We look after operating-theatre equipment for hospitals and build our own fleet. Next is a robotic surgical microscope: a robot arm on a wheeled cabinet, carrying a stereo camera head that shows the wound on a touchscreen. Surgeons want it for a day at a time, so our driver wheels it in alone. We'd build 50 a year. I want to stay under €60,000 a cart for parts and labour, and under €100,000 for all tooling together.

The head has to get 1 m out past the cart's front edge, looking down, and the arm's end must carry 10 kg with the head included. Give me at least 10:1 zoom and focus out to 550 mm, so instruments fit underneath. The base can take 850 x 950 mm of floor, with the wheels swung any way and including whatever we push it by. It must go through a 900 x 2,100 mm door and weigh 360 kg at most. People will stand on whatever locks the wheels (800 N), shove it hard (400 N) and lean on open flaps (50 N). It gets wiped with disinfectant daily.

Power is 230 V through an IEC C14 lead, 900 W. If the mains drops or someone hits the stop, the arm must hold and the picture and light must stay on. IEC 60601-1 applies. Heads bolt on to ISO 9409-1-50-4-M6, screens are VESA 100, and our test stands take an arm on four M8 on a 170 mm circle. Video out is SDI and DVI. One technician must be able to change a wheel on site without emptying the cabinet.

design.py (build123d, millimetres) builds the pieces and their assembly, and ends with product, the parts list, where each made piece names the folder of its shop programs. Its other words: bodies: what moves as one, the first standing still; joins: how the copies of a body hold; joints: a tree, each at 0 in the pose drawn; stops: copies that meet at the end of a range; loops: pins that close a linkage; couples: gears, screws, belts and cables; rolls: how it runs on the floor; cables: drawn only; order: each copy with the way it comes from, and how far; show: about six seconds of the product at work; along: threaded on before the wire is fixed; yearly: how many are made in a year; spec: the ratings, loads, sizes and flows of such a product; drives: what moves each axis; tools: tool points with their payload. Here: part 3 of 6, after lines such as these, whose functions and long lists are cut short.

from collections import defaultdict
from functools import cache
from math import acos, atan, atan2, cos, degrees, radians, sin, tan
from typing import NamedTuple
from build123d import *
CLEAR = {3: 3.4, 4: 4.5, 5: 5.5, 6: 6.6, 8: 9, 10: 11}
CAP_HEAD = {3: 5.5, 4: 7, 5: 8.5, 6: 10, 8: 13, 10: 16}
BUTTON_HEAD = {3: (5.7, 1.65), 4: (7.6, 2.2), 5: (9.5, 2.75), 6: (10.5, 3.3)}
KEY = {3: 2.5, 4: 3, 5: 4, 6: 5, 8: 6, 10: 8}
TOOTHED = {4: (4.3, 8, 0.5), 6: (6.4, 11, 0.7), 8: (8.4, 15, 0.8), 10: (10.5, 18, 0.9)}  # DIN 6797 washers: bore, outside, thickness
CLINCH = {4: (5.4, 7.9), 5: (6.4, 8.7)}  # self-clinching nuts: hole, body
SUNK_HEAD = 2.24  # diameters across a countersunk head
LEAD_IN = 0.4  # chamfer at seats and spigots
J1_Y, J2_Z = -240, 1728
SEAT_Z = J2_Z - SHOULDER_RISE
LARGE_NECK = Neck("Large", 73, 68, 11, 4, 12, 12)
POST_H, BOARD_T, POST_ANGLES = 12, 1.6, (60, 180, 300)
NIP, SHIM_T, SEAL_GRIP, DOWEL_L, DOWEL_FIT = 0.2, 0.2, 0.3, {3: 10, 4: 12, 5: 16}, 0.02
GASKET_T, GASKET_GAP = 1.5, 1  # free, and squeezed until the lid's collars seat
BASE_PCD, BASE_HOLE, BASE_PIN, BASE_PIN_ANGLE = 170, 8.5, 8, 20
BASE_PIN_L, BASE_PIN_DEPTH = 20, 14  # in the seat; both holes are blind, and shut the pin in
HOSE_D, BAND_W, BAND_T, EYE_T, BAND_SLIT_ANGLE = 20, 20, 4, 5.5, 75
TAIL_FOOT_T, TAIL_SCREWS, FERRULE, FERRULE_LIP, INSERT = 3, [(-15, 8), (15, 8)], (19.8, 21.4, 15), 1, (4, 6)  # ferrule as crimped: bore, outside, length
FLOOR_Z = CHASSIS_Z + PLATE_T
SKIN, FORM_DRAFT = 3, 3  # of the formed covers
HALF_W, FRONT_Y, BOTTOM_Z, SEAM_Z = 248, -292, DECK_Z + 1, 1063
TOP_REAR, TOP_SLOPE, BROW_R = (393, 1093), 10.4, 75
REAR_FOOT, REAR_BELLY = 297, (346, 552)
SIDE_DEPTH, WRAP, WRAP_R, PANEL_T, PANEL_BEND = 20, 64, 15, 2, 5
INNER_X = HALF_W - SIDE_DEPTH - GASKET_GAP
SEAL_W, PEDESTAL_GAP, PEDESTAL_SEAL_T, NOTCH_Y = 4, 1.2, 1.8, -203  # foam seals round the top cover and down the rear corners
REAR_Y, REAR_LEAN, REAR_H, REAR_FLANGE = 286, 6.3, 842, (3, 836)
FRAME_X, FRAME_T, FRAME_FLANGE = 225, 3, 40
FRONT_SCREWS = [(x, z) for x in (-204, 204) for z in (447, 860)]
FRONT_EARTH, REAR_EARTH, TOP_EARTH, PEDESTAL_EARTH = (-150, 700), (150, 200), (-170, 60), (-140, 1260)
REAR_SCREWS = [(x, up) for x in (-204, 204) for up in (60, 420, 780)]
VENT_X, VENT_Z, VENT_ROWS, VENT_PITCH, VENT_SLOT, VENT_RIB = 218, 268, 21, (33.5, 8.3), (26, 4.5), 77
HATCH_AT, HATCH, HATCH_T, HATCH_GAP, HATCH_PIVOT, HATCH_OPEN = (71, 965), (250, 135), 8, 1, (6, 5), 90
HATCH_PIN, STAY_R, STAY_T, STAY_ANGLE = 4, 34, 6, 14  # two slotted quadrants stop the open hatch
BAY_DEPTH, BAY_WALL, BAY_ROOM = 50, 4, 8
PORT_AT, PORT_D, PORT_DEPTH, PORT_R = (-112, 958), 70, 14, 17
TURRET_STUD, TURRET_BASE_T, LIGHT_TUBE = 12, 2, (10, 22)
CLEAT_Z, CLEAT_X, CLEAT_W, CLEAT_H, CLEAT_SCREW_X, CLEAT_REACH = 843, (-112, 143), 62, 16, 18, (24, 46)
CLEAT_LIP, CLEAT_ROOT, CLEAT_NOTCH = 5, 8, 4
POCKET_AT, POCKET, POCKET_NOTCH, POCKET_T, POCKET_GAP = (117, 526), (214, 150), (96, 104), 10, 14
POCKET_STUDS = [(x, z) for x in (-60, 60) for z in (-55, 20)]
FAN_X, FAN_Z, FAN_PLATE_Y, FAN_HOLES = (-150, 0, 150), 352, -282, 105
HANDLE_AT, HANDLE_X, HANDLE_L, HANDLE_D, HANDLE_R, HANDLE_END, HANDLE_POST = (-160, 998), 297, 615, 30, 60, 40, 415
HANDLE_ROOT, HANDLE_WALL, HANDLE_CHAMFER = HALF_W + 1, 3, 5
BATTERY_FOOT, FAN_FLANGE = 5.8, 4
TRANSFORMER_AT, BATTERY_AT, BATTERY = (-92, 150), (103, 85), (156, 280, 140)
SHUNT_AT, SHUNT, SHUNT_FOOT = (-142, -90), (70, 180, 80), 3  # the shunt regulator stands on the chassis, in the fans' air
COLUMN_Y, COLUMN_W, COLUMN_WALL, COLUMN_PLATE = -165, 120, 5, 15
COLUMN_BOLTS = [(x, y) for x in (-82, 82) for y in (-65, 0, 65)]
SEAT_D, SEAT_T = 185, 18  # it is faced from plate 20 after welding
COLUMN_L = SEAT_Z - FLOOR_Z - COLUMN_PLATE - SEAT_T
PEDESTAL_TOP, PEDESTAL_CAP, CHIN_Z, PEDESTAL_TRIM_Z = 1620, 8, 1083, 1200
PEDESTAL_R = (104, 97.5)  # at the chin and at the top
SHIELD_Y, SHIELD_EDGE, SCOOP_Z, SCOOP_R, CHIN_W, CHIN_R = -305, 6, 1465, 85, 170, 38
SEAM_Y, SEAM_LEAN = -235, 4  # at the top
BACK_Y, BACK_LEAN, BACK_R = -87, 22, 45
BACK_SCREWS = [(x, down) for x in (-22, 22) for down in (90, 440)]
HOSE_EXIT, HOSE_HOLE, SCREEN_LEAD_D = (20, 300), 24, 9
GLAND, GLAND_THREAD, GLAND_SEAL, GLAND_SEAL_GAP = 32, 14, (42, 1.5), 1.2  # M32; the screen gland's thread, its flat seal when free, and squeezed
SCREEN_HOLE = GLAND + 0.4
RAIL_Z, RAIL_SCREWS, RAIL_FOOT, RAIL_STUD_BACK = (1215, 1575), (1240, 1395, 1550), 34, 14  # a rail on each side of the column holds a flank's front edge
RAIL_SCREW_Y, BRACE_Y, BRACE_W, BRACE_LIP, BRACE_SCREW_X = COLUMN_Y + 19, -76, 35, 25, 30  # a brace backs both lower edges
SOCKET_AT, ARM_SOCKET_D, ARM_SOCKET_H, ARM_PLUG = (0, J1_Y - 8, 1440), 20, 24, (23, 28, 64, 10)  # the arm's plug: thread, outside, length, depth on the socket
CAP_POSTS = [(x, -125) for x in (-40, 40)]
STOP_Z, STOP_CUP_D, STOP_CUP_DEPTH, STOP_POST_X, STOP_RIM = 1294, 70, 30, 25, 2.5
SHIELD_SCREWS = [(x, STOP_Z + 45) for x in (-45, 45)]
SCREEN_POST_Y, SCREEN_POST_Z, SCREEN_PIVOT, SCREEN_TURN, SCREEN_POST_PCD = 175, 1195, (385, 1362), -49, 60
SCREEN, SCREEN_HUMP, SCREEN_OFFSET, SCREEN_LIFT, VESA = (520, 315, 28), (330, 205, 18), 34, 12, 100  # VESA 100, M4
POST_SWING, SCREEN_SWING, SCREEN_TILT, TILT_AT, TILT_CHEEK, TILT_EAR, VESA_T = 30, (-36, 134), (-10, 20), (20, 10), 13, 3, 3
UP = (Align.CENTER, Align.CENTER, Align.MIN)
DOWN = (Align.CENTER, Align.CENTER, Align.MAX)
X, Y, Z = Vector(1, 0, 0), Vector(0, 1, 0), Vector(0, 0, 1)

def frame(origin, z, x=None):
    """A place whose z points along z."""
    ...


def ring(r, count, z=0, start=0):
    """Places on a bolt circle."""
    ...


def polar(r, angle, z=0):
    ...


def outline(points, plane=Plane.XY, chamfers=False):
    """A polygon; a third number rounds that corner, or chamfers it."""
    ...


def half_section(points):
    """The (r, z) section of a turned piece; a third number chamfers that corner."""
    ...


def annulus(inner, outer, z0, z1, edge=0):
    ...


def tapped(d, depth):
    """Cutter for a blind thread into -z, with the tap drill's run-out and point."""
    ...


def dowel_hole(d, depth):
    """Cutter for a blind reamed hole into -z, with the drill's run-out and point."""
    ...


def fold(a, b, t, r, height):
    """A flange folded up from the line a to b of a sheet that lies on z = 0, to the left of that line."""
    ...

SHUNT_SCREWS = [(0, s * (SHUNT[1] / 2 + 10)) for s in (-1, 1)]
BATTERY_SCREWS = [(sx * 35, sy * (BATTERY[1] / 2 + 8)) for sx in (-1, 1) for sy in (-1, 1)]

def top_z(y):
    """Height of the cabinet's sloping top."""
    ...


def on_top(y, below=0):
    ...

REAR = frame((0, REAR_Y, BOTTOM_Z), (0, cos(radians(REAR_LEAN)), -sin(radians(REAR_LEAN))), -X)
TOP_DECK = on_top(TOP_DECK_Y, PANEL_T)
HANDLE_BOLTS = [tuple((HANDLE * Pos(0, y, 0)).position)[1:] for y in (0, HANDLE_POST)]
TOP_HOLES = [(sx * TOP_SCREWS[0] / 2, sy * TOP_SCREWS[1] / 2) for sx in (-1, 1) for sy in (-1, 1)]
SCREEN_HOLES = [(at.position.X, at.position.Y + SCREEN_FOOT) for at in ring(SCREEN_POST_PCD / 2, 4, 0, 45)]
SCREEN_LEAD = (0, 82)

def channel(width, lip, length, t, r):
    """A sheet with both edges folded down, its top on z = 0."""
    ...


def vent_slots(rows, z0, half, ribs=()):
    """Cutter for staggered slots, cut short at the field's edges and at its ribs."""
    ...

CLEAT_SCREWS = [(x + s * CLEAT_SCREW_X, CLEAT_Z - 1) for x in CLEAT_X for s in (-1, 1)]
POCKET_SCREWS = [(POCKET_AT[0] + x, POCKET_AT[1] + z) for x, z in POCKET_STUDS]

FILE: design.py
def make_front_panel():
    """x across, y up, z outward; its edges wrap round the cabinet's corners."""
    with BuildPart() as panel:
        with Locations((0, (BOTTOM_Z + SEAM_Z) / 2)):
            add(channel(2 * HALF_W, WRAP, SEAM_Z - BOTTOM_Z, PANEL_T, PANEL_BEND))
        fillet(panel.edges().filter_by(Axis.X).group_by(Axis.Z)[0].group_by(Axis.Y)[-1], WRAP_R)
        with BuildSketch():
            with Locations(HATCH_AT):
                RectangleRounded(HATCH[0] + 2 * HATCH_GAP, HATCH[1] + 2 * HATCH_GAP, 4)
            with Locations(PORT_AT):
                Circle(PORT_D / 2 + 0.2)
            with Locations(*CLEAT_SCREWS, *POCKET_SCREWS, *FRONT_SCREWS):
                Circle(CLEAR[4] / 2)
            with Locations(FRONT_EARTH):
                Circle(2)
        extrude(amount=-PANEL_T, mode=Mode.SUBTRACT)
        add(Pos(0, 0, -PANEL_T) * vent_slots(VENT_ROWS, VENT_Z, VENT_X, (-VENT_RIB, VENT_RIB)), mode=Mode.SUBTRACT, clean=False)
    return panel.part


INLET_AT, BREAKER_AT, SWITCH_AT, INLET, BREAKER = (120, 110), (50, 110), (-120, 600), (29.6, 21.6), (22, 30)  # no opening of the top lies over them
C14_MOUTH, DVI, DVI_MOUTH, DVI_JACKS = (24, 16, 16), (40, 14), (24.5, 8.5, 8), 32.6  # IEC 60320 C14, and DVI 1.0 with its jack screws


def make_rear_panel():
    """A flange on each edge reaches back to the side panel's curved rim, and closes that corner on the side seal."""
    x, (low, high) = INNER_X - 2 * PANEL_T, REAR_FLANGE
    with BuildPart() as panel:
        with BuildSketch():
            with Locations((0, 1)):
                Rectangle(2 * x, REAR_H, align=(Align.CENTER, Align.MIN))
            with Locations(*REAR_SCREWS):
                Circle(CLEAR[4] / 2, mode=Mode.SUBTRACT)
            with Locations(REAR_EARTH):
                Circle(2, mode=Mode.SUBTRACT)
            for at, size in ((INLET_AT, INLET), (BREAKER_AT, BREAKER), (SWITCH_AT, BREAKER)):
                with Locations(at):
                    Rectangle(size[0] + 0.4, size[1] + 0.4, mode=Mode.SUBTRACT)
        extrude(amount=PANEL_T)
        add(fold((x, low), (x, high), PANEL_T, PANEL_T, 40))
        add(fold((-x, high), (-x, low), PANEL_T, PANEL_T, 40))
        extrude(REAR.inverse() * (Plane.YZ * side_plan(False)), HALF_W, both=True, mode=Mode.INTERSECT)
        add(vent_slots(10, 660, 165), mode=Mode.SUBTRACT, clean=False)
    return panel.part


def notch_side(inset):
    """On the top cover's slope: one flank of the pedestal's foot, so far inside it."""
    x = PEDESTAL_R[0] - 0.5 - inset
    return [(x, NOTCH_Y), (x, (back_y(top_z(100)) - 1 - inset) / cos(radians(TOP_SLOPE)), BACK_R + 1 - inset)]


def make_pedestal_seal():
    """The pedestal's rear shells squeeze it onto the top cover."""
    right = notch_side(9)[::-1] + notch_side(-1)
    left = [(-p[0], *p[1:]) for p in right[::-1]]
    with BuildPart() as seal:
        extrude(outline(right + left), PEDESTAL_SEAL_T)
    return seal.part


def make_side_seal():
    """It lies on a side panel's rim, against the top cover and the rear panel's flange, and fills the corner between these. x runs along the cart, y up."""
    brow, foot, corner = SEAM_Z + 8, BOTTOM_Z + 4, (TOP_REAR[0] - 20, TOP_REAR[1] - 32)
    with BuildPart() as seal:
        with BuildSketch():
            add(side_plan())
            offset(amount=-SEAL_W, mode=Mode.SUBTRACT)
            with Locations(corner):
                Rectangle(50, 50, align=Align.MIN)
            add(side_plan(), mode=Mode.INTERSECT)
            add(outline([(FRONT_Y - 1, 0), (FRONT_Y - 1, brow), (REAR_Y, brow), (REAR_Y, foot), (TOP_REAR[0], foot), (TOP_REAR[0], 0)]), mode=Mode.SUBTRACT)
        extrude(amount=GASKET_T)
    return seal.part


def make_top_cover():
    t, rear, drop = PANEL_T, TOP_REAR[0] - 2, 1078
    sink = t / cos(radians(TOP_SLOPE))
    with BuildPart() as cover:
        extrude(outline([(FRONT_Y, SEAM_Z + 1), (FRONT_Y, top_z(FRONT_Y), BROW_R), (rear, top_z(rear), PANEL_BEND + t), (rear, drop), (rear - t, drop), (rear - t, top_z(rear - t) - sink, PANEL_BEND),
                         (FRONT_Y + t, top_z(FRONT_Y + t) - sink, BROW_R - t), (FRONT_Y + t, SEAM_Z + 1)], Plane.YZ), INNER_X, both=True)
        wide, chin = PEDESTAL_R[0] - 0.5, 90.5  # the pedestal rises through a notch
        right = [(chin, CHIN_Z - 2, CHIN_R - 4), (chin, 1145), (wide, 1192), (wide, 1220)]
        extrude(outline(right + [(-p[0], *p[1:]) for p in right[::-1]], Plane.XZ.offset(205)), 100, dir=-Y, mode=Mode.SUBTRACT)
        right = [(wide, -215), (wide, NOTCH_Y), *notch_side(9)]
        extrude(on_top(0) * outline(right + [(-p[0], *p[1:]) for p in right[::-1]]), 5, both=True, mode=Mode.SUBTRACT)
        with Locations(TOP_DECK):
            with Locations(*TOP_HOLES):
                Hole(CLEAR[4] / 2, 3)
            with Locations(*SCREEN_HOLES):
                Hole(CLEAR[6] / 2, 3)
            with Locations(SCREEN_LEAD):
                Hole(SCREEN_HOLE / 2, 3)
        with Locations(on_top(TOP_EARTH[1]) * Pos(TOP_EARTH[0], 0)):
            Hole(2, 3)
    return cover.part


@cache
def side_plan(rounded=True):
    """A side panel's rim. x runs along the cart, y up."""
    step, lap = FRONT_Y + WRAP + 1, SEAM_Z + 1
    with BuildSketch() as plan:
        with BuildLine():
            Polyline((REAR_FOOT, BOTTOM_Z), (step, BOTTOM_Z), (step, lap), (FRONT_Y, lap), (FRONT_Y, top_z(FRONT_Y)), TOP_REAR)
            ThreePointArc(TOP_REAR, REAR_BELLY, (REAR_FOOT, BOTTOM_Z))
        make_face()
        for corner, r in (((FRONT_Y, top_z(FRONT_Y)), BROW_R), ((step, lap), WRAP_R + 1), (TOP_REAR, 12), ((REAR_FOOT, BOTTOM_Z), 10), ((step, BOTTOM_Z), 8), ((FRONT_Y, lap), 8)) * rounded:
            fillet(plan.vertices().sort_by_distance((*corner, 0))[0], r)
    return plan.sketch.face()


def side_form(wall=0, below=0):
    """A side panel's outside, or with a wall its tool; z is outward from its rim."""
    def level(z):
        inset = wall + z * tan(radians(FORM_DRAFT))
        with BuildSketch() as section:
            add(side_plan())
            if inset:
                offset(amount=-inset)
        return Pos(0, 0, z) * section.sketch.face()

    with BuildPart() as form:
        loft([level(-below), level(SIDE_DEPTH - wall)], ruled=True)
        fillet(form.edges().group_by(Axis.Z)[-1], 5 - wall)
    return form.part


def make_side_panel(side):
    with BuildPart() as panel:
        add(side_form())
        add(side_form(SKIN, 1), mode=Mode.SUBTRACT)
        with Locations(*HANDLE_BOLTS):
            Hole(10.5)
        if side < 0:
            mirror(about=Plane.XY, mode=Mode.REPLACE)
    return panel.part


def make_spacer(d, bore, length):
    with BuildPart() as spacer:
        revolve(half_section([(bore / 2, 0), (d / 2, 0, LEAD_IN), (d / 2, length, LEAD_IN), (bore / 2, length)]), Axis.Z)
    return spacer.part


def make_panel_boss():
    """It is tapped M6."""
    return make_spacer(25, 6, HALF_W - SKIN - FRAME_X)


def make_handle_spacer():
    return make_spacer(20, CLEAR[8], HANDLE_ROOT - FRAME_X)


def make_handle_rail():
    x = HANDLE_X
    with BuildPart() as rail:
        with BuildLine() as path:
            FilletPolyline((x, HANDLE_END), (x, HANDLE_L), (-x, HANDLE_L), (-x, HANDLE_END), radius=HANDLE_R)
        with BuildSketch(Plane((x, HANDLE_END, 0), z_dir=Y)):
            Circle(HANDLE_D / 2)
            Circle(HANDLE_D / 2 - HANDLE_WALL, mode=Mode.SUBTRACT)
        sweep(path=path.line)
    return rail.part


def make_handle_end():
    """The rail's front corner; the origin is at its bolt."""
    r, out = HANDLE_D / 2, HANDLE_X - HANDLE_ROOT
    with BuildPart() as end:
        extrude(outline([(0, -r), (out + r, -r, 45), (out + r, HANDLE_END), (out - r, HANDLE_END), (out - r, r, 15), (0, r)]), r, both=True)
        ends = [end.faces().sort_by(Axis.X)[0], end.faces().sort_by(Axis.Y)[-1]]
        chamfer([e for e in end.edges() if abs(abs(e.center().Z) - r) < 0.01 and not any(e in f.edges() for f in ends)], HANDLE_CHAMFER)
        with Locations(frame((0, 0, 0), -X)):
            add(tapped(8, 16), mode=Mode.SUBTRACT)
    return end.part


HANDLE_POST_L = HANDLE_X - HANDLE_D / 2 - HANDLE_ROOT


def make_handle_post():
    with BuildPart() as post:
        revolve(half_section([(0, 0), (9, 0, LEAD_IN), (9, HANDLE_POST_L, LEAD_IN), (0, HANDLE_POST_L)]), Axis.Z)
        with Locations(Rot(180, 0, 0)):
            add(tapped(8, 16), mode=Mode.SUBTRACT)
    return post.part


HATCH_HINGE = (-HATCH[0] / 2 + HATCH_PIVOT[0], -HATCH_PIVOT[1])  # x and z
HATCH_STOP = (HATCH_HINGE[0] + STAY_R * cos(radians(STAY_ANGLE)), HATCH_HINGE[1] - STAY_R * sin(radians(STAY_ANGLE)))
HATCH_MAGNET = (HATCH[0] / 2 - 9, -20)
SOCKETS = {"SDI socket": [(5 + 24 * k, 42) for k in range(5)], "Pedal socket": [(20, 5), (60, 5)], "DVI socket": [(32, -38), (82, -38)]}


def make_hatch():
    with BuildPart() as hatch:
        with BuildSketch():
            RectangleRounded(*HATCH, 3)
            with Locations((HATCH[0] / 2 - 3, HATCH[1] / 2 - 26)):
                SlotOverall(28, 20, mode=Mode.SUBTRACT)  # finger notch
        extrude(amount=-HATCH_T)
        extrude(outline([(-HATCH[0] / 2, 0.1), (-HATCH[0] / 2, -3.5), (3.6 - HATCH[0] / 2, 0.1)], Plane.XZ), HATCH[1], both=True, mode=Mode.SUBTRACT)
        arc = lambda end: Edge.make_circle(STAY_R, start_angle=end, end_angle=2 - STAY_ANGLE)
        end = degrees(0.3 / STAY_R) - STAY_ANGLE - HATCH_OPEN
        for y in (HATCH[1] / 2, STAY_T - HATCH[1] / 2):
            with BuildSketch(Plane((HATCH_HINGE[0], y, HATCH_HINGE[1]), x_dir=X, z_dir=-Y)):
                Polygon((0, 0), *[tuple(polar(STAY_R, a).position)[:2] for a in (end, end + 30, end + 60, 0)], align=None)
                SlotArc(arc(end), 12)
                SlotArc(arc(end), HATCH_PIN + 0.6, mode=Mode.SUBTRACT)
            extrude(amount=STAY_T)
        with Locations(*[frame((HATCH_HINGE[0], s * HATCH[1] / 2, HATCH_HINGE[1]), s * Y) for s in (-1, 1)]):
            Hole(HATCH_PIN / 2 + 0.2, 12)
        with Locations((*HATCH_MAGNET, -HATCH_T)):
            Hole(4.1, 3)
    return hatch.part


def make_bay():
    """The connector bay behind the hatch; it is bonded to the back of the front panel."""
    wide, high, floor = HATCH[0] + 2 * HATCH_GAP + 1, HATCH[1] + 1, -BAY_DEPTH + BAY_WALL
    with BuildPart() as bay:
        with BuildSketch(Plane.XY.offset(-PANEL_T)):
            with Locations((1 - BAY_ROOM / 2, 0)):
                RectangleRounded(wide + BAY_ROOM + 14, high + 16, 8)
        extrude(amount=PANEL_T - BAY_DEPTH)
        with BuildSketch(Plane.XY.offset(floor)):
            with Locations((-BAY_ROOM / 2, 0)):
                RectangleRounded(wide + BAY_ROOM, high, 2)
        extrude(amount=BAY_DEPTH, mode=Mode.SUBTRACT)
        with Locations((HATCH_MAGNET[0] + 3, HATCH_MAGNET[1], floor)):
            Box(20, 16, -floor - HATCH_T, align=UP)
        with Locations((*HATCH_MAGNET, -HATCH_T)):
            Hole(4.1, 3)
        with Locations(*[frame((x, 0, z), Y) for x, z in (HATCH_HINGE, HATCH_STOP)]):
            Hole(HATCH_PIN / 2 + 0.05)
        with Locations(*[(*at, floor) for at in SOCKETS["SDI socket"]]):
            Hole(5.1, 6)
        with Locations(*[(*at, floor) for at in SOCKETS["Pedal socket"]]):
            Hole(8.1, 6)
        with Locations(*[(*at, floor) for at in SOCKETS["DVI socket"]]):
            Box(DVI[0] + 0.4, DVI[1] + 0.4, 12, mode=Mode.SUBTRACT)
    return bay.part


def make_round_socket(d):
    with BuildPart() as socket:
        revolve(half_section([(0, -16), (d / 2, -16), (d / 2, 0), (d / 2 + 2, 0), (d / 2 + 2, 2), (d / 2, 2), (d / 2, 12, 0.5), (d / 2 - 1, 12), (d / 2 - 1, 3), (0, 3)]), Axis.Z)
    return socket.part


def make_panel_unit(size, depth, panel, face=2, window=None):
    """A unit that snaps into a rectangular cut-out, by a springy barb on each side."""
    with BuildPart() as unit:
        Box(*size, depth, align=DOWN)
        for side in (-1, 1):
            edge = side * size[0] / 2
            extrude(outline([(edge, -panel - 0.1), (edge + side * 0.8, -panel - 0.1), (edge, -panel - 6)], Plane.XZ), size[1] / 4, both=True)
            with Locations((edge - side * 1.2, 0)):
                Box(0.8, size[1], depth - 2, align=DOWN, mode=Mode.SUBTRACT)
        Box(size[0] + 4, size[1] + 4, face, align=UP)
        if window:
            with Locations((0, 0, face)):
                Box(*window, align=DOWN, mode=Mode.SUBTRACT)
    return unit.part


def make_dvi_socket():
    with BuildPart() as socket:
        add(make_panel_unit(DVI, 16, BAY_WALL, 2, DVI_MOUTH))
        with Locations((-DVI_JACKS / 2, 0, 2), (DVI_JACKS / 2, 0, 2)):
            Hole(1.4, 6)
    return socket.part


def make_port_bezel():
    r, hole = PORT_D / 2, TURRET_STUD / 2 + 0.1
    with BuildPart() as bezel:
        revolve(half_section([(r - 1.5, 0), (r, 0), (r, -PANEL_T), (r + 6, -PANEL_T), (r + 6, -PANEL_T - 3, LEAD_IN), (r, -PANEL_T - 3), (r, -PORT_DEPTH - 3, 1), (hole, -PORT_DEPTH - 3), (hole, -PORT_DEPTH), (r - 5, -PORT_DEPTH)]), Axis.Z)
        with Locations((0, PORT_R)):
            Hole(LIGHT_TUBE[0] / 2 + 0.1)
    return bezel.part


def make_light_turret():
    """It is turned by hand until the wanted port clicks in before the light tube."""
    with BuildPart() as turret:
        with BuildSketch(Plane.XY.offset(TURRET_BASE_T + 0.1)):
            Circle(PORT_R)
            with PolarLocations(PORT_R, 4):
                Circle(11)
        extrude(amount=10)
        for d, angle in ((10, 0), (14, 90), (8, 180), (13, 270)):  # four makers' light guide ends
            with Locations(polar(PORT_R, angle)):
                Hole(d / 2)
        Hole(4.04, 10)
    return turret.part


def make_turret_base():
    with BuildPart() as base:
        revolve(half_section([(0, -12), (TURRET_STUD / 2, -12), (TURRET_STUD / 2, 0), (PORT_R + 8, 0), (PORT_R + 8, TURRET_BASE_T), (4, TURRET_BASE_T), (4, 9.9), (0, 9.9)]), Axis.Z)
        with Locations((0, PORT_R)):
            Cylinder(LIGHT_TUBE[0] / 2, LIGHT_TUBE[1], align=DOWN)
            Hole(3)
    return base.part

def make_cleat(reach):
    """A hook for a pedal's cord; it stands out of the panel toward -y."""
    x = CLEAT_W / 2
    with BuildPart() as cleat:
        extrude(outline([(-x, 0, 1), (-x, -reach, 6), (x, -reach, 6), (x, 0, 1)]), CLEAT_H / 2, both=True)
        with Locations((0, CLEAT_LIP - reach, CLEAT_H / 2)):
            Box(CLEAT_W, reach - CLEAT_LIP - CLEAT_ROOT, CLEAT_NOTCH, align=(Align.CENTER, Align.MIN, Align.MAX), mode=Mode.SUBTRACT)
        with Locations(*[frame((s * CLEAT_SCREW_X, 0, -1), Y) for s in (-1, 1)]):
            add(tapped(4, 9), mode=Mode.SUBTRACT)
    return cleat.part


def make_pocket():  # a flat plate on spacers
    x, y, notch = POCKET[0] / 2, POCKET[1] / 2, POCKET_NOTCH[0] / 2
    with BuildPart() as pocket:
        extrude(outline([(-x, -y, 20), (x, -y, 20), (x, y, 20), (notch, y, 14), (notch, y - POCKET_NOTCH[1], notch - 1), (-notch, y - POCKET_NOTCH[1], notch - 1), (-notch, y, 14), (-x, y, 20)]), POCKET_T)
        with Locations(*[frame((*at, 0), -Z) for at in POCKET_STUDS]):
            add(tapped(4, 5.5), mode=Mode.SUBTRACT)
    return pocket.part


# ================================================================ pedestal
def pedestal_r(z):
    return PEDESTAL_R[0] + (PEDESTAL_R[1] - PEDESTAL_R[0]) * (z - CHIN_Z) / (PEDESTAL_TOP - CHIN_Z)


def seam_y(z):
    return SEAM_Y + (PEDESTAL_TOP - z) * tan(radians(SEAM_LEAN))


def back_y(z):
    return BACK_Y + (PEDESTAL_TOP - z) * tan(radians(BACK_LEAN))


def pedestal_plan(z):
    r, back = pedestal_r(z), back_y(z)
    with BuildSketch() as plan:
        with BuildLine():
            ThreePointArc((-r, J1_Y), (0, J1_Y - r), (r, J1_Y))
            FilletPolyline((r, J1_Y), (r, back), (-r, back), (-r, J1_Y), radius=BACK_R)
        make_face()
    return Pos(0, 0, z) * plan.sketch.face()


def front_plan(z, wall):
    """A half round whose flanks have draft, and meet the rear shells flush at the seam."""
    draft, seam = radians(FORM_DRAFT), seam_y(z)
    r = pedestal_r(z) * cos(draft) - (seam - J1_Y) * sin(draft) - wall
    x, y = r * cos(draft), J1_Y - r * sin(draft)
    flank = x + (COLUMN_Y - y) * tan(draft)
    with BuildSketch() as plan:
        with BuildLine():
            ThreePointArc((-x, y), (0, J1_Y - r), (x, y))
            Polyline((x, y), (flank, COLUMN_Y), (-flank, COLUMN_Y), (-x, y))
        make_face()
    return Pos(0, 0, z) * plan.sketch.face()


SEAM = Plane((0, SEAM_Y, PEDESTAL_TOP), x_dir=X, z_dir=(0, cos(radians(SEAM_LEAN)), sin(radians(SEAM_LEAN))))
BACK = frame((0, BACK_Y, PEDESTAL_TOP), (0, cos(radians(BACK_LEAN)), sin(radians(BACK_LEAN))), X)  # y runs down the slope


def front_form(wall=0, above=0):
    """The pedestal's front with its flat shield and round chin, or with a wall its tool."""
    flat = SHIELD_Y + wall

    def jaw(y):
        back = y - SHIELD_Y
        x, foot, r = CHIN_W / 2 + 0.55 * back - 1.15 * wall, CHIN_Z - back * tan(radians(FORM_DRAFT)) + wall, CHIN_R + 0.45 * back - wall
        return outline([(x, foot, r), (x, SCOOP_Z), (-x, SCOOP_Z), (-x, foot, r)], Plane.XZ.offset(-y))

    with BuildPart() as chin:
        loft([jaw(flat), jaw(COLUMN_Y + 10)], ruled=True)
        fillet(chin.edges().group_by(Axis.Y)[0].sort_by(Axis.Z)[:-1], SHIELD_EDGE - wall)
        with Locations((0, J1_Y, STOP_Z)):
            Box(300, 300, 500, align=UP)
    with BuildPart() as form:
        loft([front_plan(CHIN_Z - 15, wall), front_plan(PEDESTAL_TOP + above, wall)], ruled=True)
        with BuildSketch(Plane.YZ):
            with Locations((SHIELD_Y - SCOOP_R, SCOOP_Z)):
                Circle(SCOOP_R + wall)
            with Locations((flat, SCOOP_Z)):
                Rectangle(100, 500, align=Align.MAX)
        extrude(amount=120, both=True, mode=Mode.SUBTRACT)
        add(chin.part, mode=Mode.INTERSECT)
        fillet(form.edges().filter_by(GeomType.BSPLINE).filter_by(lambda e: e.length > 200 and (e @ 0.5).Y < flat + 0.1), SHIELD_EDGE - wall)
    return form.part


def pedestal_trim():
    """Seen from the side: the front shell ends just under the top cover's brow."""
    front, top = FRONT_Y + SKIN, PEDESTAL_TRIM_Z
    return outline([(front, CHIN_Z - 20), (front, top, BROW_R - SKIN), (-150, top), (-150, CHIN_Z - 20)], Plane.YZ)


def make_pedestal_front():
    with BuildPart() as shell:
        add(front_form())
        add(front_form(SKIN, 1), mode=Mode.SUBTRACT)
        split(bisect_by=SEAM.offset(-0.4), keep=Keep.BOTTOM)
        extrude(pedestal_trim(), 120, both=True, mode=Mode.SUBTRACT)
        with Locations(frame((0, SHIELD_Y, STOP_Z), -Y)):
            Hole(STOP_CUP_D / 2 + STOP_RIM + 0.3, 6)
        with Locations(*[frame((x, SHIELD_Y, z), -Y) for x, z in SHIELD_SCREWS]):
            Hole(CLEAR[4] / 2, 6)
    return shell.part


def pedestal_stud(side, at=PEDESTAL_EARTH):
    """On a rear shell's flank, pointing inward."""
    y, z = at
    return frame((side * pedestal_r(z), y, z), (-side, 0, (PEDESTAL_R[1] - PEDESTAL_R[0]) / (PEDESTAL_TOP - CHIN_Z)))


def rail_studs(side):
    """Flush studs behind the seam, which the coat hides."""
    return [pedestal_stud(side, (seam_y(z) + RAIL_STUD_BACK, z)) for z in RAIL_SCREWS]


def rail_screws(side, out=0):
    return [frame((side * (COLUMN_W / 2 + out), RAIL_SCREW_Y, z), side * X) for z in RAIL_SCREWS]


def make_flank_rail(side):
    """A Z whose foot lies on the column and whose other flange lies inside the flank, along the seam."""
    t, web = FRAME_T, Plane.XZ.offset(-COLUMN_Y).location
    inner = [(COLUMN_W / 2 + 2 * t, z) for z in RAIL_Z]
    outer = [(pedestal_r(z) - PANEL_T - 2 * t, z) for z in RAIL_Z]
    with BuildPart() as rail:
        extrude(web * outline([inner[0], *outer, inner[1]]), t, dir=-Y)
        add(web * fold(*outer, t, t, 80))
        add(web * Pos(0, 0, t) * Rot(0, 180, 0) * fold(*[(-x, z) for x, z in inner], t, t, RAIL_FOOT))
        split(bisect_by=SEAM.offset(3), keep=Keep.TOP)
        with Locations(*rail_studs(1)):
            Hole(CLEAR[5] / 2, 8)
        with Locations(*rail_screws(1)):
            Hole(CLEAR[5] / 2, t + 1)
        if side < 0:
            mirror(about=Plane.YZ, mode=Mode.REPLACE)
    return rail.part


def make_flank_brace():
    """It lies across the back bracket, and its ends stand inside the flanks."""
    half = round(pedestal_r(BRACKET_Z[0] + FRAME_T + BRACE_LIP) - PANEL_T - 0.1, 1)
    with BuildPart() as brace:
        add(Rot(0, 180, 0) * channel(2 * half, BRACE_LIP, BRACE_W, FRAME_T, FRAME_T))
        with Locations((-BRACE_SCREW_X, 0), (BRACE_SCREW_X, 0)):
            Hole(CLEAR[5] / 2)
    return brace.part


def make_pedestal_back(side):  # the corner has one radius all the way down
    """A sheet with one rolled corner: the pedestal's flank and half of its back."""
    back = BACK.z_axis.direction
    flank = Vector(side, 0, (PEDESTAL_R[0] - PEDESTAL_R[1]) / (PEDESTAL_TOP - CHIN_Z)).normalized()
    across = Plane((side * PEDESTAL_R[1], BACK_Y, PEDESTAL_TOP), x_dir=flank, z_dir=flank.cross(back))
    lean = across.to_local_coords(across.origin + back)  # the back's normal, a little off square to the flank's
    bounds = (Plane(on_top(0, -PEDESTAL_GAP)), Plane((0, 0, PEDESTAL_TOP - 0.3), z_dir=-Z), SEAM.offset(0.4), Plane((side * 0.3, 0, 0), z_dir=side * X))
    with BuildPart() as body:
        extrude(outline([(0, -400), (0, 0, BACK_R), (-120, 120 * lean.X / lean.Y), (-120, -400)], across), 700, both=True)
        for plane in bounds:
            split(bisect_by=plane, keep=Keep.TOP)
    with BuildPart() as shell:
        add(Solid.thicken(Shell(body.faces().filter_by(lambda face: face.normal_at().dot(flank + back) > 0.9)), -PANEL_T))
        with Locations(*[BACK * Pos(*at) for at in BACK_SCREWS]):
            Hole(2.75, 6)
        with Locations(BACK * Pos(*HOSE_EXIT)):
            Hole(HOSE_HOLE / 2, 6)
        with Locations(pedestal_stud(side), *rail_studs(side)):
            Hole(2, 6)
    return shell.part


def make_pedestal_cap():
    with BuildPart() as cap:
        extrude(pedestal_plan(PEDESTAL_TOP), PEDESTAL_CAP, dir=Z)
        fillet(cap.edges().group_by(Axis.Z)[-1], PEDESTAL_CAP - 1.5)
        lip = PEDESTAL_R[1] - SKIN - 0.8  # it backs the front shell's top edge
        piece = revolve(half_section([(lip - 4, 0), (lip, 0), (lip, -7, 1.5), (lip - 4, -7)]), Axis.Z, 30, mode=Mode.PRIVATE)
        with Locations(*[Pos(0, J1_Y, PEDESTAL_TOP) * Rot(0, 0, start) for start in (-130, -80)]):  # on each side of the arm's front bolt
            add(piece)
        with Locations(*[(*at, SEAT_Z) for at in CAP_POSTS]):
            Cylinder(8, PEDESTAL_TOP - SEAT_Z, align=UP)
        with Locations(*[(*at, PEDESTAL_TOP + PEDESTAL_CAP) for at in CAP_POSTS]):
            CounterBoreHole(2.3, 4, PEDESTAL_TOP + PEDESTAL_CAP - SEAT_Z - 6)
        with Locations((0, J1_Y, PEDESTAL_TOP)):
            Hole(LARGE_NECK.r + 2)
    return cap.part


STOP_CUP_FLOOR = 3
STOP_POST_H, SHIELD_POST_H = (COLUMN_Y - COLUMN_W / 2 - SHIELD_Y - depth for depth in (STOP_CUP_DEPTH, SKIN))


def make_stop_cup():
    """It stays on the column when the front shell, which rests on its flange, comes off."""
    r, floor = STOP_CUP_D / 2, STOP_CUP_FLOOR - STOP_CUP_DEPTH
    with BuildPart() as cup:
        revolve(half_section([(r - 2, 1.2, 0.5), (r + STOP_RIM, 1.2, 0.5), (r + STOP_RIM, -SKIN), (r + 7, -SKIN), (r + 7, -2 * SKIN, LEAD_IN), (r, -2 * SKIN),
                              (r, -STOP_CUP_DEPTH, 1), (11.15, -STOP_CUP_DEPTH), (11.15, floor), (r - 4, floor)]), Axis.Z)  # 22.3 hole of IEC 60947-5-1
        with Locations((-STOP_POST_X, 0), (STOP_POST_X, 0)):
            Hole(CLEAR[4] / 2)
    return cup.part


def make_stop_button():
    with BuildPart() as button:
        revolve(outline([(0, -42), (11, -42), (11, 0), (14.5, 0), (14.5, 16), (17.5, 18), (17.5, 28, 4), (0, 30)], Plane.XZ), Axis.Z)
    return button.part


def make_grommet(d, opening, sheet):
    """It is slit, and goes round a lead that has its plugs on."""
    bore, hole = d / 2 + 0.2, opening / 2
    with BuildPart() as grommet:
        revolve(half_section([(bore, 2.5), (hole + 3, 2.5, 1), (hole + 3, 0), (hole, 0), (hole, -sheet), (hole + 1, -sheet), (hole + 1, -sheet - 2, 1), (bore, -sheet - 2)]), Axis.Z)
        Box(opening, 0.2, 20, align=(Align.MIN, Align.CENTER, Align.CENTER), mode=Mode.SUBTRACT)
    return grommet.part


def make_gland():
    with BuildPart() as gland:
        with BuildSketch():
            RegularPolygon(18, 6, major_radius=False)
        extrude(amount=26)
        revolve(outline([(0, -10), (GLAND / 2, -10), (GLAND / 2, 0), (18, 0), (18, 35, 6), (0, 35)], Plane.XZ), Axis.Z)
        Hole(HOSE_D / 2)
    return gland.part


def make_screen_gland():
    """As tightened. It is split, so that the screen's plugs pass its hole, and its two halves squeeze an insert shut round the lead."""
    with BuildPart() as gland:
        with BuildSketch():
            RegularPolygon(18, 6, major_radius=False)
        extrude(amount=11)
        revolve(outline([(0, -GLAND_THREAD), (GLAND / 2, -GLAND_THREAD), (GLAND / 2, 0), (GLAND_SEAL[0] / 2, 0), (GLAND_SEAL[0] / 2, 3), (16, 3), (16, 20, 5), (0, 20)], Plane.XZ), Axis.Z)
        Hole(SCREEN_LEAD_D / 2)
    return gland.part


def make_column():
    with BuildPart() as column:
        with BuildSketch():
            RectangleRounded(COLUMN_W, COLUMN_W, 2 * COLUMN_WALL)
            RectangleRounded(COLUMN_W - 2 * COLUMN_WALL, COLUMN_W - 2 * COLUMN_WALL, COLUMN_WALL, mode=Mode.SUBTRACT)
        extrude(amount=COLUMN_L)
        with Locations(*[frame((x, -COLUMN_W / 2, z - FLOOR_Z - COLUMN_PLATE), -Y) for x, z in [(-STOP_POST_X, STOP_Z), (STOP_POST_X, STOP_Z), *SHIELD_SCREWS]]):
            Hole(2, COLUMN_WALL + 1)
        with Locations(*[Pos(0, -COLUMN_Y, -FLOOR_Z - COLUMN_PLATE) * at for side in (-1, 1) for at in rail_screws(side)]):
            Hole(2.5, COLUMN_WALL + 1)
    return column.part


def make_column_foot():
    with BuildPart() as foot:
        with BuildSketch():
            RectangleRounded(200, 166, 10)
            Circle(20, mode=Mode.SUBTRACT)
        extrude(amount=COLUMN_PLATE)
        with Locations(*COLUMN_BOLTS):
            Hole(CLEAR[10] / 2)
    return foot.part


def make_arm_seat():
    with BuildPart() as seat:
        with BuildSketch():
            Circle(SEAT_D / 2)
            with Locations((0, COLUMN_Y - J1_Y)):
                RectangleRounded(COLUMN_W + 14, COLUMN_W + 12, 10)
            with Locations((0, SOCKET_AT[1] - J1_Y)):  # the arm's plug passes here
                Circle(ARM_PLUG[1] / 2 + 2, mode=Mode.SUBTRACT)
        extrude(amount=SEAT_T)
        with PolarLocations(BASE_PCD / 2, 4):
            Hole(4)
        with Locations(*ring(BASE_PCD / 2, 2, SEAT_T, BASE_PIN_ANGLE)):
            add(dowel_hole(BASE_PIN - DOWEL_FIT, BASE_PIN_DEPTH), mode=Mode.SUBTRACT)
        with Locations(*[(x, y - J1_Y) for x, y in CAP_POSTS]):
            Hole(2)
    return seat.part


def make_socket_plate():
    """It stands out of the column's front; the origin is the socket's."""
    root = COLUMN_Y - COLUMN_W / 2 - SOCKET_AT[1]
    with BuildPart() as plate:
        extrude(outline([(-22, root), (-22, -20, 8), (22, -20, 8), (22, root)]), FRAME_T)
        Hole(ARM_SOCKET_D / 2 + 0.2)
    return plate.part


def make_arm_socket():
    with BuildPart() as socket:
        r, nose = ARM_SOCKET_D / 2, ARM_PLUG[0] / 2
        revolve(half_section([(0, -12), (r, -12, 0.7), (r, 0), (13, 0), (13, 4, 0.5), (nose, 4), (nose, ARM_SOCKET_H, 0.5), (nose - 2, ARM_SOCKET_H), (nose - 2, 8), (0, 8)]), Axis.Z)
    return socket.part


ARM_PLUG_AT = Pos(SOCKET_AT) * Pos(0, 0, FRAME_T + ARM_SOCKET_H - ARM_PLUG[3])


def make_arm_plug():
    """All the arm's leads end in it, and its clamp grips their sleeve."""
    bore, outside, length, depth = ARM_PLUG
    with BuildPart() as plug:
        r = outside / 2
        revolve(half_section([(bore / 2, 0, 0.5), (r, 0, 1), (r, 20, 1), (r - 1.5, 20), (r - 1.5, length, 3), (7, length), (7, length - 12), (0, length - 12), (0, depth), (bore / 2, depth)]), Axis.Z)
    return plug.part


BRACKET_W, BRACKET_Z, HOSE_RISER = 96, (1185, 1565), (HOSE_EXIT[0], -30)


def make_back_bracket():
    """A bent strap on the column's back that carries the pedestal's rear shells."""
    t, root, (low, high) = FRAME_T, COLUMN_Y + COLUMN_W / 2, BRACKET_Z
    under = lambda z, depth: back_y(z) - depth / cos(radians(BACK_LEAN))
    with BuildPart() as bracket:
        extrude(outline([(root, low), (under(low, PANEL_T), low, 2 * t), (under(high, PANEL_T), high, 2 * t), (root, high), (root, high - t), (under(high - t, PANEL_T + t), high - t, t),
                         (under(low + t, PANEL_T + t), low + t, t), (root, low + t)], Plane.YZ), BRACKET_W / 2, both=True)
        with Locations(*[BACK * Pos(*at) for at in BACK_SCREWS]):
            Hole(CLINCH[4][0] / 2, 8)
        with Locations(BACK * Pos(*HOSE_EXIT)):
            Hole(HOSE_D / 2 + 4.5, 8)
        with Locations(Pos(*HOSE_RISER, low)):
            Hole(GLAND / 2 + 0.1, 8)
        with Locations(*[(s * BRACE_SCREW_X, BRACE_Y, low) for s in (-1, 1)]):
            Hole(CLINCH[4][0] / 2, 8)
    return bracket.part


# ================================================================ bought units of the cabinet
def grid_holes(span):
    """The four corners of a unit's feet, or two opposite ones if it is narrow."""
    return [(-span[0] / 2, -span[1] / 2), (span[0] / 2, span[1] / 2)] if span[0] < 100 else [(sx * span[0] / 2, sy * span[1] / 2) for sx in (-1, 1) for sy in (-1, 1)]


def make_unit(size, span):
    """A cased unit with cooling slots, a terminal bay at the rear and M4 threads underneath."""
    with BuildPart() as unit:
        Box(*size, align=UP)
        with Locations((0, size[1] / 2, size[2] / 2)):
            Box(0.7 * size[0], 12, 0.4 * size[2], mode=Mode.SUBTRACT)
        with Locations((0, 0, size[2])):
            with GridLocations(1, 0.09 * size[1], 1, 7):
                Box(0.6 * size[0], 0.03 * size[1], 4, mode=Mode.SUBTRACT)
        with Locations(*grid_holes(span)):
            Hole(2, 8)
    return unit.part


FIBRE_PORT, FUSE_WAYS, FUSE_PITCH = (15, 76), 8, 8


def make_light_source(size, span):
    """Its light guide leaves high enough to pass over the camera processor."""
    with BuildPart() as source:
        add(make_unit(size, span))
        with Locations(frame((FIBRE_PORT[0], size[1] / 2, FIBRE_PORT[1]), Y)):
            Hole(5, 15)
    return source.part


def make_fuse_block(size, span):
    """Each blade fuse stands between its two terminals."""
    with BuildPart() as block:
        Box(*size, align=UP)
        with Locations((0, 0, size[2])):
            with GridLocations(1, FUSE_PITCH, 1, FUSE_WAYS):
                Box(19, 5, 12, align=UP)
            with GridLocations(size[0] - 12, FUSE_PITCH, 2, FUSE_WAYS):
                Hole(3, 8)
        with Locations(*grid_holes(span)):
            Hole(2, 8)
    return block.part


EARTH_WAYS, EARTH_PITCH = 10, 9


def make_earth_bar(size, span):
    with BuildPart() as bar:
        Box(*size, align=UP)
        with Locations((0, 0, size[2])):
            with GridLocations(1, EARTH_PITCH, 1, EARTH_WAYS):
                Hole(2.2, 8)
        with Locations(*grid_holes(span)):
            Hole(2, 8)
    return bar.part


def make_shunt_regulator():
    """The switch and its braking resistor, in one finned case with a terminal bay at the rear."""
    with BuildPart() as shunt:
        Box(*SHUNT, align=UP)
        Box(SHUNT[0] - 20, SHUNT[1] + 40, SHUNT_FOOT, align=UP)
        with Locations((0, 0, SHUNT[2])):
            with GridLocations(9, 1, 7, 1):
                Box(6, SHUNT[1], 20, align=DOWN, mode=Mode.SUBTRACT)
        with Locations((0, SHUNT[1] / 2, SHUNT[2] / 2)):
            Box(0.7 * SHUNT[0], 12, 20, mode=Mode.SUBTRACT)
        with Locations(*SHUNT_SCREWS):
            Hole(CLEAR[6] / 2)
    return shunt.part


SAFETY_BOARD, SAFETY_HOLES = (120, 70), (100, 50)


def make_safety_board():
    with BuildPart() as board:
        with BuildSketch():
            RectangleRounded(*SAFETY_BOARD, 3)
            with GridLocations(*SAFETY_HOLES, 2, 2):
                Circle(2.15, mode=Mode.SUBTRACT)
        extrude(amount=BOARD_T)
    return board.part


def make_transformer():
    with BuildPart() as core:
        revolve(outline([(5.5, 0), (88, 0, 15), (88, 110, 20), (5.5, 110)], Plane.XZ), Axis.Z)
        with Locations((0, 0, 110)):
            Hole(12, 25)
    return core.part


def make_battery():
    with BuildPart() as battery:
        Box(*BATTERY, align=UP)
        Box(BATTERY[0] - 30, BATTERY[1] + 32, BATTERY_FOOT, align=UP)
        with Locations(*BATTERY_SCREWS[1::2]):
            Hole(CLEAR[6] / 2)
        with BuildSketch():  # its front foot slides under two shoulder screws
            with Locations(*[(x, y - 10) for x, y in BATTERY_SCREWS[::2]]):
                SlotCenterToCenter(20, 8.6, rotation=90)
        extrude(amount=BATTERY_FOOT, mode=Mode.SUBTRACT)
    return battery.part


def make_fan():
    with BuildPart() as fan:
        with BuildSketch():
            RectangleRounded(120, 120, 6)
            Circle(57, mode=Mode.SUBTRACT)
            Circle(22)
            with PolarLocations(39, 7):
                Rectangle(40, 5, rotation=20)
            with GridLocations(FAN_HOLES, FAN_HOLES, 2, 2):
                Circle(2.15, mode=Mode.SUBTRACT)
        extrude(amount=25)
        revolve(annulus(59.5, 90, FAN_FLANGE, 25 - FAN_FLANGE), Axis.Z, mode=Mode.SUBTRACT)
    return fan.part


def stop_slot(r, angles, depth):
    """Cutter for the curved slot in which a swivel's stop pin runs."""
    with BuildPart() as cutter:
        with BuildSketch():
            SlotArc(Edge.make_circle(r, start_angle=angles[0], end_angle=angles[1]), 6.1)
        extrude(amount=-depth)
    return cutter.part


SCREEN_POST = Pos(0, SCREEN_POST_Y, SCREEN_POST_Z)
SCREEN_HEAD = Pos(0, *SCREEN_PIVOT) * Rot(0, 0, SCREEN_TURN)


def make_screen_post():
    slope = SCREEN_POST.inverse() * on_top(SCREEN_POST_Y)
    with BuildPart() as post:
        Cylinder(24, 80, align=DOWN)
        split(bisect_by=Plane(slope), keep=Keep.TOP)
        with Locations(slope):
            Cylinder(38, 12, align=UP)
            with PolarLocations(SCREEN_POST_PCD / 2, 4, 45):
                Hole(3, 9)
        Hole(10.04, 25)
        add(stop_slot(16.5, (90 - POST_SWING, 90 + POST_SWING), 7), mode=Mode.SUBTRACT)
    return post.part


def make_screen_arm():
    reach, rise = SCREEN_PIVOT[0] - SCREEN_POST_Y, SCREEN_PIVOT[1] - SCREEN_POST_Z
    with BuildPart() as arm:
        Cylinder(24, 36, align=UP)
        Cylinder(10, 24.9, align=DOWN)
        with Locations((0, 16.5)):
            Cylinder(3, 6, align=DOWN)
        extrude(outline([(0, 2), (22, 2), (reach - 12, rise - 20), (reach, rise - 20), (reach, rise), (reach - 20, rise), (reach - 20, rise + 16), (reach - 34, rise + 16, 10), (0, 36)], Plane.YZ), 14, both=True)
        with Locations((0, reach, rise)):
            Cylinder(18, 20, align=DOWN)
            Cylinder(19.5, 21, align=UP, mode=Mode.SUBTRACT)
            Hole(6.04, 16)
            add(stop_slot(12, (90 + SCREEN_TURN + SCREEN_SWING[0], 90 + SCREEN_TURN + SCREEN_SWING[1]), 6), mode=Mode.SUBTRACT)
    return arm.part


VESA_HOLES = [(sx * VESA / 2, SCREEN_LIFT + sz * VESA / 2) for sx in (-1, 1) for sz in (-1, 1)]


def make_screen_head():
    """The corners of its nose stop the tilt."""
    (y, z), gap = TILT_AT, SCREEN_OFFSET - VESA_T - TILT_AT[0]
    low, high = (y + gap / cos(radians(a)) - z * tan(radians(abs(a))) for a in SCREEN_TILT)
    with BuildPart() as head:
        Cylinder(18, 2 * z, align=UP)
        Cylinder(6, 15.9, align=DOWN)
        with Locations((0, 12)):
            Cylinder(3, 5, align=DOWN)
        extrude(outline([(0, 0), (low, 0), (high, 2 * z), (0, 2 * z)], Plane.YZ), TILT_CHEEK, both=True)
        with Locations(frame((0, y, z), X)):
            Hole(3.04)
    return head.part


def make_screen_plate():
    """A bolt and lock nut draw its ears onto the head, and set the tilt's friction."""
    (y, z), face = TILT_AT, SCREEN_OFFSET - VESA_T
    with BuildPart() as plate:
        with BuildSketch(Plane.XZ.offset(-SCREEN_OFFSET)):
            with Locations((0, SCREEN_LIFT)):
                Rectangle(44, 44)
            for u, v in VESA_HOLES:
                SlotCenterPoint((u / 2, (v + SCREEN_LIFT) / 2), (u, v), 14)
            with Locations(*VESA_HOLES):
                Circle(CLEAR[4] / 2, mode=Mode.SUBTRACT)
        extrude(amount=VESA_T)
        for x in (-TILT_CHEEK - TILT_EAR, TILT_CHEEK):
            with BuildSketch(Plane.YZ.offset(x)):
                add(outline([(y - 6, z - 6, 5), (face, z - 10), (face, z + 10), (y - 6, z + 6, 5)]))
                with Locations(TILT_AT):
                    Circle(3.04, mode=Mode.SUBTRACT)
            extrude(amount=TILT_EAR)
    return plate.part


def make_screen():
    """The origin is the middle of its VESA face, and it looks along +z."""
    with BuildPart() as screen:
        with BuildSketch():
            RectangleRounded(*SCREEN_HUMP[:2], 8)
        extrude(amount=SCREEN_HUMP[2])
        with BuildSketch(Plane.XY.offset(SCREEN_HUMP[2])):
            RectangleRounded(*SCREEN[:2], 5)
        extrude(amount=SCREEN[2] - 1)
        with GridLocations(VESA, VESA, 2, 2):
            Hole(2, 10)
    return screen.part


def make_screen_glass():
    with BuildPart() as glass:
        with BuildSketch(Plane.XY.offset(SCREEN_HUMP[2] + SCREEN[2] - 1)):
            RectangleRounded(SCREEN[0] - 6, SCREEN[1] - 6, 3)
        extrude(amount=1)
    return glass.part


# ================================================================ standard fasteners
def make_screw(kind, d, length):
    """The head's bearing face, or the top of a countersunk or set screw, is on z = 0."""
    r, tip = d / 2, [(d / 2, -length, 0.1 * d), (0, -length)]
    if kind == "ISO4762":
        top, head = d, [(0, d), (CAP_HEAD[d] / 2, d, 0.09 * d), (CAP_HEAD[d] / 2, 0), (r, 0)]
    elif kind == "ISO7380":
        wide, top = BUTTON_HEAD[d]
        head = [(0, top), (0.24 * wide, top), (0.42 * wide, 0.55 * top), (wide / 2, 0.15 * top), (wide / 2, 0), (r, 0)]
    elif kind == "ISO10642":
        top, head = 0, [(0, 0), (SUNK_HEAD * r, 0), (r, r - SUNK_HEAD * r)]
    else:
        top, head = 0, [(0, 0), (r, 0)]
    with BuildPart() as screw:
        revolve(half_section(head + tip), Axis.Z)
        with BuildSketch(Plane.XY.offset(top)):
            RegularPolygon(KEY[d] / 2 * {"ISO4762": 1, "ISO4026": 0.62}.get(kind, 0.8), 6, major_radius=False)
        extrude(amount=-0.42 * d, mode=Mode.SUBTRACT)
    return screw.part


def make_nut(d, flats, height):
    with BuildPart() as nut:
        with BuildSketch():
            RegularPolygon(flats / 2, 6, major_radius=False)
            Circle(d / 2, mode=Mode.SUBTRACT)
        extrude(amount=height)
    return nut.part


def make_standoff(d, flats, height, stud):
    with BuildPart() as post:
        with BuildSketch():
            RegularPolygon(flats / 2, 6, major_radius=False)
        extrude(amount=height)
        Cylinder(d / 2, stud, align=DOWN)
        with Locations((0, 0, height)):
            Hole(d / 2, 2 * d)
    return post.part


def make_clinch_nut(d):
    with BuildPart() as nut:
        Cylinder(CLINCH[d][1] / 2, 2, align=UP)
        Cylinder(CLINCH[d][0] / 2, 0.9, align=DOWN)
        Hole(d / 2)
    return nut.part


def make_insert():
    """A brass heat-set insert M3."""
    with BuildPart() as insert:
        Cylinder(INSERT[0] / 2, INSERT[1], align=DOWN)
        Hole(1.5)
    return insert.part


def make_lock_nut(d, flats, hexagon, height):
    with BuildPart() as nut:
        add(make_nut(d, flats, hexagon))
        revolve(annulus(d / 2, flats / 2 - 0.3, 0, height), Axis.Z)
    return nut.part


def make_shoulder_screw():
    with BuildPart() as screw:
        revolve(half_section([(0, 11.5), (6.5, 11.5, 0.5), (6.5, 6), (4, 6), (4, 0), (3, 0), (3, -9, 0.5), (0, -9)]), Axis.Z)
        with BuildSketch(Plane.XY.offset(11.5)):
            RegularPolygon(2, 6, major_radius=False)
        extrude(amount=-3, mode=Mode.SUBTRACT)
    return screw.part


# ================================================================ where every copy stands, and the order of assembly
places, bodies, order = defaultdict(list), defaultdict(list, cart=[]), []
joins, joints, couples, drives, stops, cables, screw_sizes = [], [], [], [], [], [], {}
SCREW_NAMES = {"ISO4762": "Cap screw", "ISO7380": "Button screw", "ISO10642": "Countersunk screw", "ISO4026": "Set screw"}


def xyz(v):
    return [round(c, 4) + 0 for c in (v.position if isinstance(v, Location) else Vector(v))]


def axis(at):
    return at.z_axis.direction


def put(name, body, at=Pos()):
    places[name].append(at)
    bodies[body].append(copy := f"{name}-{len(places[name])}")
    return copy


def step(copies, way=None, travel=40):
    copies = [copies] if isinstance(copies, str) else list(copies)
    return {"put": copies} if way is None else {"put": copies, "from": xyz(way), "travel": round(travel, 1)}


def group(name, *steps):
    """Builds these steps aside, and gives the name by which the result is put."""
    order.append({"group": name, "steps": list(steps)})
    return "@" + name


def path(copies, *moves):
    return {"put": step(copies)["put"], "path": [xyz(move) for move in moves]}


def screws(kind, d, length, body, spots, *moves):
    """The step that drives parallel screws; moves lead out of a deep hole or out of the cabinet."""
    screw_sizes[name := f"{SCREW_NAMES[kind]} M{d}x{length}"] = (kind, d, length)
    driven = [put(name, body, at) for at in spots]
    return path(driven, *moves) if moves else step(driven, axis(spots[0]), length + 2)


def earthed(d, length, spots, *moves):
    """The steps for cap screws on toothed washers, which bite through the coat."""
    washers = [put(f"Toothed washer M{d}", "cart", at) for at in spots]
    return [step(washers, axis(spots[0]), 4), screws("ISO4762", d, length, "cart", [at * Pos(0, 0, TOOTHED[d][2]) for at in spots], *moves)]


def clinched(name, at, *nuts):
    """A sheet piece with its clinch nuts, built aside. nuts: (size, places on the sheet's inside), which go in parallel."""
    sheet = put(name, "cart", at)
    steps = [step([put(f"Clinch nut M{d}", "cart", spot) for spot in spots], axis(spots[0]), 5) for d, spots in nuts]
    joins.extend([nut, sheet, "press"] for each in steps for nut in each["put"])
    return group(sheet.lower(), step(sheet), *steps)


def earth_stud(sheet, at, thickness=PANEL_T):
    """The steps that give a cover or shelf its own earth stud; at lies on its outside and points inward."""
    stud, seat = put("Clinch stud", "cart", at), at * Pos(0, 0, thickness)
    joins.append([stud, sheet, "press"])
    return [step(stud, -axis(at), 15), step(put("Toothed washer M4", "cart", seat), axis(at), 15), step(put("Nut M4", "cart", seat * Pos(0, 0, TOOTHED[4][2])), axis(at), 15)]


def joint(name, kind, on, moves, at, way, span=None, **more):
    joints.append({"name": name, "type": kind, "on": on, "moves": moves, "at": xyz(at), "axis": xyz(way), **({"range": list(span)} if span else {}), **more})
    stops.extend({"joint": name, "at": end, "between": more["holds_by"]} for end in span or () if "holds_by" in more)


def hose(d, finish, *legs):
    """A free curve. legs: (body, points) in turn; at each point it heads from the one before to the one after."""
    run = [(body, p.position if isinstance(p, Location) else Vector(p)) for body, points in legs for p in points]
    ways = [(b[1] - a[1]).normalized() for a, b in zip(run, run[1:])]
    cables.append({"d": d, "finish": finish, "through": [[body, xyz(p), xyz((a + b).normalized())] for (body, p), a, b in zip(run, ways[:1] + ways, ways + ways[-1:])]})


def cable(d, finish, *legs, bend=None, radius=None):
    """A laid cable: straight between its points, with the corners rounded as far as there is room, or all to one radius."""
    run = [(body, p.position if isinstance(p, Location) else Vector(p)) for body, points in legs for p in points]
    spans = [b[1] - a[1] for a, b in zip(run, run[1:])]
    through = [(*run[0], spans[0])]
    room = [span.length * (0.9 if k in (0, len(spans) - 1) else 0.47) for k, span in enumerate(spans)]
    for k, ((body, p), a, b) in enumerate(zip(run[1:], spans, spans[1:])):
        cut = radius * tan(radians(a.get_angle(b)) / 2) if radius else min(bend or 4 * d, *room[k:k + 2])
        through += [(body, p - a.normalized() * cut, a), (body, p + b.normalized() * cut, b)]
    cables.append({"d": d, "finish": finish, "through": [[body, xyz(p), xyz(way.normalized())] for body, p, way in through + [(*run[-1], spans[-1])]]})
